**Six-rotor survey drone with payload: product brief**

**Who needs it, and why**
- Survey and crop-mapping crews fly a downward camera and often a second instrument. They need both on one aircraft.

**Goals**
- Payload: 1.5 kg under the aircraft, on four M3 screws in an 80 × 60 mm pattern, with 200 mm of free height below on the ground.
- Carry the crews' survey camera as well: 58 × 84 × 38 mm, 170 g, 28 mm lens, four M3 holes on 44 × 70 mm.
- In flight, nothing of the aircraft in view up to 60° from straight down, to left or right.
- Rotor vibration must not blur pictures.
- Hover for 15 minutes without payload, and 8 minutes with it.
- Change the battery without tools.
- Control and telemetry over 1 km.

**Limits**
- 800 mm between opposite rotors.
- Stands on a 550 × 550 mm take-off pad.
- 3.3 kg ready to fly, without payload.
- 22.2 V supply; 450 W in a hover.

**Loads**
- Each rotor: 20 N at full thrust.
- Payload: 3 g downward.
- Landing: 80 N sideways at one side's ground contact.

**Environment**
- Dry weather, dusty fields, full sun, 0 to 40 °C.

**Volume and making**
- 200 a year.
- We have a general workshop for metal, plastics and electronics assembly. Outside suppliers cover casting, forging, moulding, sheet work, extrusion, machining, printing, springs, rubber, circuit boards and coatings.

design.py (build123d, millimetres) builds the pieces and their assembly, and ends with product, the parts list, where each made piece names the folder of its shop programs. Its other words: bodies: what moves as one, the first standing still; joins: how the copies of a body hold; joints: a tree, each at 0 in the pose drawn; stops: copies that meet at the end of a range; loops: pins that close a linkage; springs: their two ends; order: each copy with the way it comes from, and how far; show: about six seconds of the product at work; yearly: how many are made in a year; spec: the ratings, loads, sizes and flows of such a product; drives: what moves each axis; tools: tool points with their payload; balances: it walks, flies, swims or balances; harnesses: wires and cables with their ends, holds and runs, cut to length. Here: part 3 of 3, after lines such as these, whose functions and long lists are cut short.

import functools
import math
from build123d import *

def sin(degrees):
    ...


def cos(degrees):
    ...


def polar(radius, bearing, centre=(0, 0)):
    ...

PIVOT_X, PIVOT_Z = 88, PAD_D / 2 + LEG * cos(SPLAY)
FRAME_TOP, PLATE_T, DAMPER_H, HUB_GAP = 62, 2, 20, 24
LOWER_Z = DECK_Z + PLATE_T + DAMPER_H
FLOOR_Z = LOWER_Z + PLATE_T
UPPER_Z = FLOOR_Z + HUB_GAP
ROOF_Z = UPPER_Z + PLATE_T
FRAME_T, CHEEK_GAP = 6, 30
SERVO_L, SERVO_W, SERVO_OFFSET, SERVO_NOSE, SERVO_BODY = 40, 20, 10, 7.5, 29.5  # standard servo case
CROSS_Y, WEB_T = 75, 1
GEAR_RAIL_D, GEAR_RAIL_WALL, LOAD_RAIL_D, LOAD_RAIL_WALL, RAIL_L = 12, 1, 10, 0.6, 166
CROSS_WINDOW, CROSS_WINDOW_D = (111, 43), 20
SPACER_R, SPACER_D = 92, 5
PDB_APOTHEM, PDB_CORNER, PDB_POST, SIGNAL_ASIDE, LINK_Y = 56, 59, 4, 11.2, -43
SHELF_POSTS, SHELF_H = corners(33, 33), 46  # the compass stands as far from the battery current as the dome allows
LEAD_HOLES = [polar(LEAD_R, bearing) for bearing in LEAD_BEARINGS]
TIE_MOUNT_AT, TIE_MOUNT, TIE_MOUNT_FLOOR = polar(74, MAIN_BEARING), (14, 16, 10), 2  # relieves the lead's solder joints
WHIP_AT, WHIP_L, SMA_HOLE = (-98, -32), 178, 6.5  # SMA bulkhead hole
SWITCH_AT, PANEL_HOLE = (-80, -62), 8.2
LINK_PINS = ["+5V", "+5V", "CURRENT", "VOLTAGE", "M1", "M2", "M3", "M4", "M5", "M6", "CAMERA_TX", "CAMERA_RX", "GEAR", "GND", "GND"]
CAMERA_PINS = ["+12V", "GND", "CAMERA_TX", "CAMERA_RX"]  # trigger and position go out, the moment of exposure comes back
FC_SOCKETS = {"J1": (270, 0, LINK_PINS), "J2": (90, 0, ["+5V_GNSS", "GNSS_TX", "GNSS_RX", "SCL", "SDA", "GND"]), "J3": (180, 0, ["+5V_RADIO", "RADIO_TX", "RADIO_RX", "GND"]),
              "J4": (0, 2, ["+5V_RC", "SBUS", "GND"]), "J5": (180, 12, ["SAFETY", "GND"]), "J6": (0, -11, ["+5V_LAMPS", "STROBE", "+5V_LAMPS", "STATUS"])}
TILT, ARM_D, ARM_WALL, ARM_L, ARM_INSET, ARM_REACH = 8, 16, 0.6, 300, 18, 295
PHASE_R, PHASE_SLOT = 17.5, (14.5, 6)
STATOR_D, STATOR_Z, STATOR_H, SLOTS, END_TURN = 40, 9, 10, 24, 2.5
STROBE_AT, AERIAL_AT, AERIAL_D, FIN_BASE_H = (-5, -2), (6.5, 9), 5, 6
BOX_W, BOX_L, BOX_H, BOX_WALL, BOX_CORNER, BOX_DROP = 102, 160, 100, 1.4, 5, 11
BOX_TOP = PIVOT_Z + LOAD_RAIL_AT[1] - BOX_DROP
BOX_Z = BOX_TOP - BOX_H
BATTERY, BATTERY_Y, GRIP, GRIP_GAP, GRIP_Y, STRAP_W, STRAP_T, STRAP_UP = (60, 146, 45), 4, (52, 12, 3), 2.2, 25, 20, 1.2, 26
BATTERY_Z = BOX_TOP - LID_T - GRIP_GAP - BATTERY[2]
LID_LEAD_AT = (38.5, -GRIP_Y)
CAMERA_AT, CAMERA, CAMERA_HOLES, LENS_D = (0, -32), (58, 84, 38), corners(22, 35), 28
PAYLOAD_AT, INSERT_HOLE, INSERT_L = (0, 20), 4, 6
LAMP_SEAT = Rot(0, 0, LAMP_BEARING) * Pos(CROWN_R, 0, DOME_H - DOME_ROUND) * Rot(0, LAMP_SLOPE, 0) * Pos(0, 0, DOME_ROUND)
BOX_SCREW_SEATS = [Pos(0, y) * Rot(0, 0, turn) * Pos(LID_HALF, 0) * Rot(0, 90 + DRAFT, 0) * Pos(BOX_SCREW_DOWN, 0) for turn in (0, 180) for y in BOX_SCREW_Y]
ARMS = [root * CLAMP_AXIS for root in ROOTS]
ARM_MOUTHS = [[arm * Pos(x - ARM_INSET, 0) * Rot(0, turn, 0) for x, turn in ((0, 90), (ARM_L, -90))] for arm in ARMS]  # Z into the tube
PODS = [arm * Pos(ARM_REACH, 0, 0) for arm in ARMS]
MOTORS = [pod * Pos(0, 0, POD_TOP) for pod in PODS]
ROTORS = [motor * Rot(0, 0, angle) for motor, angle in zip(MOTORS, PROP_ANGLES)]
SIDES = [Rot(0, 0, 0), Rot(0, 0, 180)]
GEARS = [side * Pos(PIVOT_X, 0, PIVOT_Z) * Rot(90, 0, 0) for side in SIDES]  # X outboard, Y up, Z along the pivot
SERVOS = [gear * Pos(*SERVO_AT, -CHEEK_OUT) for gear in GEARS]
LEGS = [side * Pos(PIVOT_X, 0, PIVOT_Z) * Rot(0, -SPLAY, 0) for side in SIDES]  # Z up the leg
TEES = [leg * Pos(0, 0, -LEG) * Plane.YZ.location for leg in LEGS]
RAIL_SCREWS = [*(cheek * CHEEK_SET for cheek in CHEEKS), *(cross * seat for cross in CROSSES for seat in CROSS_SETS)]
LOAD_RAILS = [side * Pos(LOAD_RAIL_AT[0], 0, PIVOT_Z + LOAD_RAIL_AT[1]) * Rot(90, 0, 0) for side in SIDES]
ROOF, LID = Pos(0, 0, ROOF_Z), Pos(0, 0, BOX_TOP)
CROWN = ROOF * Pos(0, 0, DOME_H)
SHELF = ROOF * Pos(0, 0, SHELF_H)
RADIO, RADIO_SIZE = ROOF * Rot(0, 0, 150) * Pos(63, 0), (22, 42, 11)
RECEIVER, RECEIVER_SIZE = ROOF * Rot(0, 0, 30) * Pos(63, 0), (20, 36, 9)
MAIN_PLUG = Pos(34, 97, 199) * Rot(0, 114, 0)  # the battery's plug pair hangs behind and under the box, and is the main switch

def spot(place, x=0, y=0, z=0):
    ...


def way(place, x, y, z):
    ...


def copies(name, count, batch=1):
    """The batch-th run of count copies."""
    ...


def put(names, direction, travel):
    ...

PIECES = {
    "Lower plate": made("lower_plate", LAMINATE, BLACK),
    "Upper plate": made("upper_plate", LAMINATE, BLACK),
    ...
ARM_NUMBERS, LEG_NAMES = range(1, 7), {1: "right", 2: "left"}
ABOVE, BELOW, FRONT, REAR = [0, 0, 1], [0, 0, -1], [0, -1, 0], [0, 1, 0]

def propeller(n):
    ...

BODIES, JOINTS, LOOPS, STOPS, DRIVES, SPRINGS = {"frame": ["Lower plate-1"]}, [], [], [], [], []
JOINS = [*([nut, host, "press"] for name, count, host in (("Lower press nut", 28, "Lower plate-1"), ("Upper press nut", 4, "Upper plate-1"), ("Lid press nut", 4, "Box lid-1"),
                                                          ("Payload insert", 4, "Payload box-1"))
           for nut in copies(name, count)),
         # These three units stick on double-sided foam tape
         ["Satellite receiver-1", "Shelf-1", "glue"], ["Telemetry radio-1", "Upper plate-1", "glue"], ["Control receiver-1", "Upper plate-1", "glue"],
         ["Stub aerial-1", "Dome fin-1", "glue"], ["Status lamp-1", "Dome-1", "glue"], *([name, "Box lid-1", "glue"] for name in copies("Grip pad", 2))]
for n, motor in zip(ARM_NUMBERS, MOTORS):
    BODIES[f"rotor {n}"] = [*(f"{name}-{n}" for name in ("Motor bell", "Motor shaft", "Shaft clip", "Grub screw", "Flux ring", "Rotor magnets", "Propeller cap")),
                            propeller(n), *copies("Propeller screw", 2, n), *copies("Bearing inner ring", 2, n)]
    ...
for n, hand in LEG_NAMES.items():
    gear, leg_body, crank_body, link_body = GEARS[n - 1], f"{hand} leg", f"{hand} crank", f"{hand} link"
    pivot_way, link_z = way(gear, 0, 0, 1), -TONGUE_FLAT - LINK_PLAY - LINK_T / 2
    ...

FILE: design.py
def arm_groups(n):
    """The rotor, the speed controller, the tube, and then the motor with its pod.

    The feed is soldered to the controller on the bench, and the tube is slid over it. The phase leads pass through the board and are soldered on its open side."""
    up, down = way(MOTORS[n - 1], 0, 0, 1), way(MOTORS[n - 1], 0, 0, -1)
    return [{"group": f"rotor {n}", "steps": [
        {"put": [f"Motor bell-{n}"]}, put(f"Motor shaft-{n}", up, 40), put(f"Grub screw-{n}", way(ROTORS[n - 1], 1, 0, 0), 25), put(f"Flux ring-{n}", down, 30), put(f"Rotor magnets-{n}", down, 30)]},
        {"group": f"controller {n}", "steps": [{"put": [f"Speed controller-{n}"]}, put(f"Thermal pad-{n}", down, 10)]},
        {"group": f"tube {n}", "steps": [{"put": [f"Arm tube-{n}"]}, *(put(name, way(mouth, 0, 0, -1), 10) for name, mouth in zip(copies("Arm bush", 2, n), ARM_MOUTHS[n - 1]))]},
        {"group": f"arm {n}", "steps": [
            {"put": [f"Motor base-{n}"]},
            put([f"Bearing outer ring-{2 * n - 1}", f"Bearing inner ring-{2 * n - 1}"], down, 10), put([f"Bearing outer ring-{2 * n}", f"Bearing inner ring-{2 * n}"], up, 10),
            put([f"Stator core-{n}", f"Stator winding-{n}"], up, 20), put(f"@rotor {n}", up, 30), put(f"Shaft clip-{n}", way(ROTORS[n - 1], -1, 0, 0), 30),
            put(f"Motor mount-{n}", down, 15), put(copies("Motor screw", 4, n), down, 25), put(f"@controller {n}", down, 20),
            put(copies("Speed controller screw", 2, n), down, 15), put(f"Heat sink-{n}", down, 10), put(f"@tube {n}", down, 20),
            put(f"Pod cover-{n}", down, 20), put(copies("Pod screw", 4, n), down, 25)]}]


def gear_groups(n):
    """The leg, and then the retract round it."""
    leg, front, back = LEGS[n - 1], way(GEARS[n - 1], 0, 0, 1), way(GEARS[n - 1], 0, 0, -1)
    outward, inward, downward = way(leg, 1, 0, 0), way(leg, -1, 0, 0), way(leg, 0, 0, -1)
    first, second = 2 * n - 1, 2 * n
    return [{"group": f"strut {n}", "steps": [{"put": [f"Leg strut-{n}"]}, put(f"Strut plug-{n}", way(leg, 0, 0, 1), 30)]},
        {"group": f"leg {n}", "steps": [
        {"put": [f"Leg socket-{n}"]}, put(f"Leg bush-{first}", back, 15), put(f"Leg bush-{second}", front, 15), put(f"Leg axle-{n}", front, 35),
        put(f"Retract link-{n}", back, 20), put(f"Horn pin-{n}", back, 25), put(f"@strut {n}", downward, 35), put(f"Strut bolt-{n}", inward, 35), put(f"Strut nut-{n}", outward, 10),
        put(f"Spring collar-{n}", downward, 165), put([f"Collar screw-{n}", f"Spring post-{n + 2}"], front, 25),
        put(f"Tee half-{first}", outward, 20), put(f"Skid-{n}", inward, 25), put(f"Tee half-{second}", inward, 20), put(copies("Tee screw", 2, n), outward, 25),
        put(copies("Tee nut", 2, n), inward, 15), put(f"Skid pad-{first}", front, 25), put(f"Skid pad-{second}", back, 25)]},
        {"group": f"retract {n}", "steps": [
            {"put": [f"Retract cheek-{first}"]}, put([f"Servo case-{n}", f"Servo output-{n}"], back, 20), put(copies("Servo screw", 4, n), back, 40),
            put(f"Servo crank-{n}", front, 10), put(f"Crank washer-{n}", front, 10), put(f"Crank screw-{n}", front, 15), put(f"@leg {n}", front, 30), put(f"Axle screw-{first}", back, 20),
            put(f"Crank pin-{n}", front, 30), put(f"Lock pin-{n}", front, 25), put(f"Retract cheek-{second}", front, 20), put([f"Axle screw-{second}", f"Spring post-{n}"], front, 20),
            put(f"Leg spring-{n}", front, 30)]}]


ORDER = [
    *(group for n in LEG_NAMES for group in gear_groups(n)),
    *(group for n in ARM_NUMBERS for group in arm_groups(n)),
    *({"group": f"payload rail {n}", "steps": [{"put": [f"Payload rail-{n}"]}, put(f"Rail hanger-{2 * n - 1}", way(rail, 0, 0, 1), 45), put(f"Rail hanger-{2 * n}", way(rail, 0, 0, -1), 45)]}
      for n, rail in enumerate(LOAD_RAILS, 1)),
    {"group": "front frame", "steps": [{"put": ["Cross frame-1"]}, put(copies("Rail ring", 2), FRONT, 15)]},
    {"group": "hub floor", "steps": [
        {"put": ["Lower plate-1"]}, put(copies("Lower press nut", 28), BELOW, 5), put([*copies("Lead grommet", 3), "Main grommet-1"], ABOVE, 10), put(copies("Spacer", 6), ABOVE, 10),
        put("Tie mount-1", BELOW, 10), put("Tie mount screw-1", BELOW, 25), put("Tie mount nut-1", ABOVE, 30),
        put(copies("Spacer screw", 6), BELOW, 15), put(copies("Board post", 4), ABOVE, 30), put("Power board-1", ABOVE, 30), put(copies("Power board screw", 4), ABOVE, 30)]},
    {"group": "hub roof", "steps": [
        {"put": ["Upper plate-1"]}, put(copies("Upper press nut", 4), BELOW, 5), put(copies("Board damper", 4), ABOVE, 10), put(copies("Shelf post", 4), ABOVE, 10),
        put(copies("Spacer screw", 10)[6:], BELOW, 15), put("Whip socket-1", BELOW, 15), put("Whip nut-1", ABOVE, 15), put("Safety switch-1", ABOVE, 15), put("Panel nut-1", BELOW, 15)]},
    {"group": "dome", "steps": [
        {"put": ["Dome-1"]}, put("Dome fin-1", ABOVE, 10), put(["Strobe-1", "Stub aerial-1"], ABOVE, 45), put("Panel nut-2", BELOW, 80), put("Status lamp-1", way(LAMP_SEAT, 0, 0, 1), 15)]},
    {"group": "lid", "steps": [
        {"put": ["Box lid-1"]}, *(put(f"Lid press nut-{n}", way(seat, 0, 0, -1), 5) for n, seat in enumerate(BOX_SCREW_SEATS, 1)), put("Lid grommet-1", ABOVE, 10), put(copies("Grip pad", 2), BELOW, 40)]},
    {"group": "box", "steps": [{"put": ["Payload box-1"]}, put(copies("Payload insert", 4), BELOW, 10), put("Survey camera-1", ABOVE, 105), put(copies("Camera screw", 4), BELOW, 10)]},

    {"put": ["Cross frame-2"]}, put(copies("Rail ring", 2, 2), REAR, 15), put("@payload rail 1", FRONT, 20), put("@payload rail 2", FRONT, 20), put("@front frame", FRONT, 20),
    put(copies("Gear deck", 2), ABOVE, 10), put(copies("Deck screw", 4, 2) + copies("Deck screw", 4, 4), ABOVE, 15),
    *(step for n in LEG_NAMES for step in (put(f"@retract {n}", BELOW, 60), put(copies("Deck screw", 4, 2 * n - 1), ABOVE, 15), put(f"Gear rail-{n}", FRONT, RAIL_L + 5))),
    *(put(f"Rail screw-{n}", way(place, 0, 0, 1), 10) for n, place in enumerate(RAIL_SCREWS, 1)),
    put(["Rail plug-2", "Rail plug-3"], FRONT, 15), put(["Rail plug-1", "Rail plug-4"], REAR, 15), put(copies("Damper", 8), ABOVE, 15),
    put("@hub floor", ABOVE, 20), put(copies("Damper screw", 8), ABOVE, 35),
    *(step for n in ARM_NUMBERS for step in (put(f"Arm clamp-{n}", ABOVE, 30), put(f"@arm {n}", way(ARMS[n - 1], 0, 0, 1), 35), put(f"Arm clamp-{n + 6}", ABOVE, 20),
                                             put(copies("Saddle screw", 2, n), ABOVE, 35))),
    put("@hub roof", ABOVE, 30), put(copies("Clamp screw", 12) + copies("Spacer screw", 2, 6), ABOVE, 35), put("Controller weight-1", ABOVE, 40), put(copies("Board post", 4, 2), ABOVE, 40),
    put("Flight controller-1", ABOVE, 40), put(copies("Controller screw", 4), ABOVE, 40), put(["Telemetry radio-1", "Control receiver-1"], ABOVE, 50),
    put("Shelf-1", ABOVE, 10), put(copies("Shelf screw", 4), ABOVE, 15), put("Satellite receiver-1", ABOVE, 10),
    put("@dome", ABOVE, 70), put(copies("Dome screw", 4), ABOVE, 15), put("Whip antenna-1", ABOVE, 15),
    put("@lid", BELOW, 30), put("Battery tray-1", BELOW, 45), put(copies("Hanger washer", 4), BELOW, 55), put(copies("Hanger screw", 4), BELOW, 70), put("@box", BELOW, 55),
    *(put(f"Box screw-{n}", way(seat, 0, 0, 1), 8) for n, seat in enumerate(BOX_SCREW_SEATS, 1)),
    put("Battery-1", REAR, BOX_L), {"put": ["Battery strap-1"], "in_place": "threaded"},
    *(put(names, way(MOTORS[n - 1], 0, 0, 1), 20) for n in ARM_NUMBERS for names in (propeller(n), f"Propeller cap-{n}", copies("Propeller screw", 2, n))),
]


def header(board, reference, **more):
    return {"board": board, "ref": reference, **more}


def end_on(copy, by, place, at, out, row=(1, 0, 0), **more):
    return {"on": copy, "by": by, "at": spot(place, *at), "out": way(place, *out), "row": way(place, *row), **more}


def main_plug(side, other):
    return {"by": "SB50", "amps": 75, "at": spot(MAIN_PLUG), "out": way(MAIN_PLUG, 0, 0, side), "row": REAR, "mates": other, "after": "Battery strap-1"}


def breakout(place, at, along=(1, 0, 0)):
    return {"at": spot(place, *at), "along": way(place, *along)}


def pin_to_pin(name, after, first, second, route, nets, size, amps, cover="twisted"):
    """A lead between two ends with the same pin order."""
    colours = {net: "black" if net == "GND" else "red" if net[0] == "+" else ("white", "yellow", "green", "blue")[k % 4] for k, net in enumerate(nets)}
    return {"name": name, "after": after, "ends": {"a": first, "b": second}, "runs": [{"via": ["a", *route, "b"], **({"cover": cover} if cover else {})}],
            "wires": [[net, f"a.{pin}", f"b.{pin}", f"{size} {colours[net]}", amps if colours[net] in ("black", "red") else 0.02] for pin, net in enumerate(nets, 1)]}


def pigtail(name, after, first, second, route, **holds):
    return {"name": name, "after": after, "ends": {"a": first, "b": second}, "holds": holds, "runs": [["a", *route, "b"]],
            "cables": [{"kind": "coax", "d": 1.13, "from": "a", "to": "b", "amps": 0.1}]}


def arm_harnesses(n):
    """Feed and speed signal through the tube, and the motor's three phases."""
    pod, controller = PODS[n - 1], f"Speed controller-{n}"
    grips = [{"by": name, **breakout(mouth, (0, 0, 1), (0, 0, sense))} for name, mouth, sense in zip(copies("Arm bush", 2, n), ARM_MOUTHS[n - 1], (1, -1))]
    return [{"name": f"Arm {n}", "after": f"@tube {n}",
             "ends": {"feed": header(POWER, f"J{n}", after=f"@arm {n}"), "signal": header(POWER, f"J1{n}", after=f"@arm {n}"),
                      "supply": header(controller, "J1", out=way(pod, -3, 0, 2), after=controller), "throttle": header(controller, "J2", out=way(pod, 0, 0, 1), after=controller)},
             "holds": dict(zip(("root", "tip"), grips)),
             "runs": [["feed", 22, "root"], {"via": ["signal", 37, "root"], "cover": "twisted"}, {"via": ["root", ARM_L, "tip"], "cover": "braid"},
                      ["tip", 7, "supply"], ["tip", 20, "throttle"]],
             "wires": [[f"ARM{n}>FEED", "feed.2", "supply.1", "AWG16 silicone red", ARM_AMPS], ["GND", "feed.1", "supply.2", "AWG16 silicone black", ARM_AMPS],
                       [f"M{n}>PWM", "signal.1", "throttle.1", "AWG26 PTFE white", 0.02], ["GND", "signal.2", "throttle.2", "AWG26 PTFE black", 0.02]]},
            {"name": f"Phases {n}", "after": f"Speed controller screw-{2 * n}",
             "ends": {"bridge": header(controller, "J3"), "motor": end_on(f"Stator winding-{n}", "lead", MOTORS[n - 1], (PHASE_R, 0, STATOR_Z - END_TURN), (0, 0, -1), (0, -1, 0), pitch=4.5)},
             "runs": [{"via": ["bridge", 18, "motor"], "cover": "braid"}],
             "wires": [[phase, f"bridge.{pin}", f"motor.{pin}", "AWG16 silicone black", PHASE_AMPS] for pin, phase in enumerate("ABC", 1)]}]


def main_ties(pole, aside):
    """Each wire is tied under the hub and on the undercarriage, with a loop between for the dampers' travel. The two lie side by side, so that their fields cancel."""
    x, z = polar(CROSS_WINDOW_D / 2 + 4 - aside, 230, CROSS_WINDOW)
    return {f"{pole} hub": {"tie": "Tie mount-1", "at": [-aside, TIE_MOUNT_AT[1], LOWER_Z - TIE_MOUNT[2] - 3.3], "along": REAR},
            f"{pole} frame": {"tie": "Cross frame-2", "at": [x, CROSS_Y + FRAME_T / 2 + 3.3, PIVOT_Z + z], "along": [cos(-40), 0, sin(-40)], "after": "@hub floor"}}


def servo_lead(n):
    side, rail = SIDES[n - 1], f"+6V_{'AB'[n - 1]}"
    return pin_to_pin(f"Servo {n}", "@hub floor", header(POWER, f"J2{n}"), end_on(f"Servo case-{n}", "lead", SERVOS[n - 1], (SERVO_OFFSET - SERVO_L / 2, 0, -25), (-1, 0, 0), (0, 1, 0)),
                      [148, spot(side, *LEAD_HOLES[0], FLOOR_Z), spot(side, 59, 40, 335), spot(side, 68, 44, 306), spot(side, 78, 46, 316)],
                      ["GEAR", rail, "GND"], "AWG22 silicone", SERVO_AMPS, "braid")


POWER, CONTROLLER, WORLD = "Power board-1", "Flight controller-1", Pos()
PHASE_AMPS, ARM_AMPS, MAIN_AMPS, SERVO_AMPS = 12, 10, 60, 2.5  # all six rotors at their rated torque (172 W each, at 80%); a servo at stall

# Rails. VBAT: battery, 22.2 V: 20 A in a hover, 32 A with the full payload, 60 A at rated torque and 97 A for seconds. Its 70 A fuse guards the AWG8 silicone leads (68 A when shut in)
#   to the power board. Each arm takes 10 A, and 16 A for seconds, through a slow 15 A fuse, an XT30 (15 A) and AWG16 silicone (21 A); its controller limits the current by a shunt.
#   From four converters, each fused at inlet and outlet: +5V 0.4 A (flight controller; receivers, radio and lamps each behind a resistor and fuse of its own);
#   +6V_A and +6V_B 3 A each (one servo each); +12V 0.35 A (camera). +3V3, 0.1 A, is made on each controller, and 9 V for the gates on each speed controller.
# Motor n: speed controller n, by "Phases n"; fed and commanded by "Arm n". Servo n: its own driver, by "Servo n" from the power board.
# Gyroscopes and barometer are on the flight controller. Satellite receiver, radio, receiver, safety switch, lamps and camera: by the lead of that name.
HARNESSES = [
    *(harness for n in ARM_NUMBERS for harness in arm_harnesses(n)),
    {"name": "Battery lead", "after": "Battery-1",
     "ends": {"cells": end_on("Battery-1", "lead", WORLD, (-12, BATTERY_Y + BATTERY[1] / 2, BATTERY_Z + 8), REAR, pitch=8), "plug": main_plug(-1, "Main lead.plug")},
     "runs": [["cells", 115, [-12, 97, 270], [-11, 97, 235], "plug"]],
     "wires": [["GND", "cells.1", "plug.1", "AWG8 silicone black", MAIN_AMPS], ["BAT+", "cells.2", "plug.2", "AWG8 silicone black", MAIN_AMPS]]},

    {"name": "Main lead", "after": "Power board-1",
     "ends": {"plus": header(POWER, "J7", out=BELOW), "minus": header(POWER, "J8", out=BELOW), "plug": main_plug(1, "Battery lead.plug")},
     "holds": {**main_ties("plus", 3.6), **main_ties("minus", -3.6)},
     "runs": [["plus", 38, "plus hub", 140, [24, 98, 369], [66, 90, 362], "plus frame", 208, [119, 86, 300], [118, 94, 250], [104, 102, 207], [84, 105, 185], "plug"],
              ["minus", 38, "minus hub", 135, [20, 104, 365], [62, 93, 355], "minus frame", 180, [111, 84, 300], [106, 86, 255], [90, 89, 210], "plug"]],
     "wires": [["GND", "minus.1", "plug.1", "AWG8 silicone black", MAIN_AMPS], ["BAT+", "plus.1", "plug.2", "AWG8 silicone black", MAIN_AMPS]]},
    *(servo_lead(n) for n in LEG_NAMES),
    # The camera's lead is plugged into the power board while the hub is open
    pin_to_pin("Camera", "@hub floor", header(POWER, "J23"), end_on("Survey camera-1", "JST PH 4", Pos(*CAMERA_AT, BOX_Z + BOX_WALL), (15, CAMERA[1] / 2, 28), REAR),
               [280, [*LEAD_HOLES[2], LOWER_Z], [55, -33, 366], [*LID_LEAD_AT, BOX_TOP], [40, -15, 280], [38, 40, 262], [20, 45, 268]], CAMERA_PINS, "AWG26", 0.35),
    pin_to_pin("Controller link", CONTROLLER, header(POWER, "J20"), header(CONTROLLER, "J1"), [48, [0, LINK_Y - 2, ROOF_Z]], LINK_PINS, "AWG28", 0.2, None),
    pin_to_pin("Satellite receiver", "Satellite receiver-1", header(CONTROLLER, "J2"), end_on("Satellite receiver-1", "lead", SHELF, (0, 25, PLATE_T + 4), REAR),
               [58, spot(SHELF, 0, 43, -10)], FC_SOCKETS["J2"][2], "AWG28", 0.06),
    pin_to_pin("Radio", "Telemetry radio-1", header(CONTROLLER, "J3"), end_on("Telemetry radio-1", "JST GH 4", RADIO, (0, RADIO_SIZE[1] / 2, 6), (0, 1, 0)),
               [52, spot(ROOF, -58, -2, 12)], FC_SOCKETS["J3"][2], "AWG28", 0.1),
    pin_to_pin("Receiver", "Control receiver-1", header(CONTROLLER, "J4"), end_on("Control receiver-1", "JST GH 3", RECEIVER, (0, -RECEIVER_SIZE[1] / 2, 5), (0, -1, 0)),
               [52, spot(ROOF, 57, 0, 12)], FC_SOCKETS["J4"][2], "AWG28", 0.06),
    pin_to_pin("Safety switch", CONTROLLER, header(CONTROLLER, "J5"), end_on("Safety switch-1", "lead", ROOF, (*SWITCH_AT, -7), BELOW),
               [110, spot(ROOF, -43, -24, 15), spot(ROOF, -42, -55, -1), spot(ROOF, -66, -62, -14)], FC_SOCKETS["J5"][2], "AWG28", 0.02),
    pigtail("Whip pigtail", "Telemetry radio-1", end_on("Telemetry radio-1", "U.FL", RADIO, (6, 14, RADIO_SIZE[2]), ABOVE, exit=way(RADIO, 0, 1, 0)),
            end_on("Whip socket-1", "lead", Pos(*WHIP_AT, UPPER_Z), (3, 0, -6), (1, 0, 0), REAR), [75, spot(ROOF, -73, 4, 8), spot(ROOF, -74, -6, -3), spot(ROOF, -80, -26, -8)]),
    pigtail("Aerial pigtail", "Satellite receiver-1", end_on("Control receiver-1", "U.FL", RECEIVER, (0, 10, RECEIVER_SIZE[2]), ABOVE, exit=way(RECEIVER, 0, 1, 0)),
            end_on("Stub aerial-1", "lead", CROWN, (*AERIAL_AT, FIN_BASE_H - 9), BELOW), [55, "tape", 165, spot(ROOF, -36, 58, 14), spot(ROOF, -48, 26, 50), spot(ROOF, -12, 12, 65)],
            tape={"by": "tape", "on": "Upper plate-1", **breakout(ROOF, (6, 62, 0.7), (-1, 0, 0))}),
    {"name": "Lamps", "after": "Satellite receiver-1",
     "ends": {"driver": header(CONTROLLER, "J6"), "strobe": end_on("Strobe-1", "lead", CROWN, (*STROBE_AT, FIN_BASE_H - 11), BELOW), "status": end_on("Status lamp-1", "lead", ROOF * LAMP_SEAT, (0, 0, -6), BELOW)},
     "holds": {"post": {"tie": "Shelf post-4", **breakout(ROOF * Pos(*SHELF_POSTS[3]), (SPACER_D / 2 + 1.3, 0, 34), ABOVE)}, "fork": breakout(ROOF, (14, -32, 58), (-1, 0, 0))},
     "runs": [{"via": ["driver", 36, "post", 110, spot(ROOF, 54, -12, 48), spot(ROOF, 44, 2, 56), spot(ROOF, 32, -18, 58), "fork"], "cover": "twisted"}, ["fork", 50, "strobe"], ["fork", 32, "status"]],
     "wires": [["+5V_LAMPS", "driver.1", "strobe.1", "AWG28 red", 0.06], ["STROBE", "driver.2", "strobe.2", "AWG28 white", 0.06],
               ["+5V_LAMPS", "driver.3", "status.1", "AWG28 red", 0.02], ["STATUS", "driver.4", "status.2", "AWG28 blue", 0.02]]},
]


def flying(turns, retract):
    """Neighbouring rotors turn opposite ways."""
    return {**{f"rotor {n}": 360 * turns * (-1) ** n for n in ARM_NUMBERS}, **{f"{hand} retract": retract for hand in LEG_NAMES.values()}}


product = {
    "name": "Survey hexacopter with payload box",
    "yearly": 200,
    "pieces": PIECES,
    "bodies": BODIES,
    "joins": JOINS,
    "joints": JOINTS,
    "loops": LOOPS,
    "stops": STOPS,
    "springs": SPRINGS,
    "drives": DRIVES,
    "tools": [{"on": "Payload box-1", "at": [*PAYLOAD_AT, BOX_Z], "payload_kg": 1.5}],
    "balances": True,  # it flies
    "order": ORDER,
    "harnesses": HARNESSES,
    "show": [{"move": flying(2, 0), "seconds": 1, "steady": True}, {"move": flying(7, 180), "seconds": 2, "steady": True},
             {"move": flying(10, 180), "seconds": 1.2, "steady": True}, {"move": flying(15, 0), "seconds": 2, "steady": True}],
    "spec": {"grams": 3300, "volts": 22.2, "watts": 450, "run_hours": 0.25,
             "loads": [{"on": "Motor base-1", "newtons": 20, "way": way(MOTORS[0], 0, 0, 1), "at": spot(MOTORS[0])}, {"on": "Payload box-1", "newtons": 45, "way": BELOW},
                       {"on": "Skid-1", "newtons": 80, "way": [1, 0, 0], "at": spot(TEES[0])}]},
}
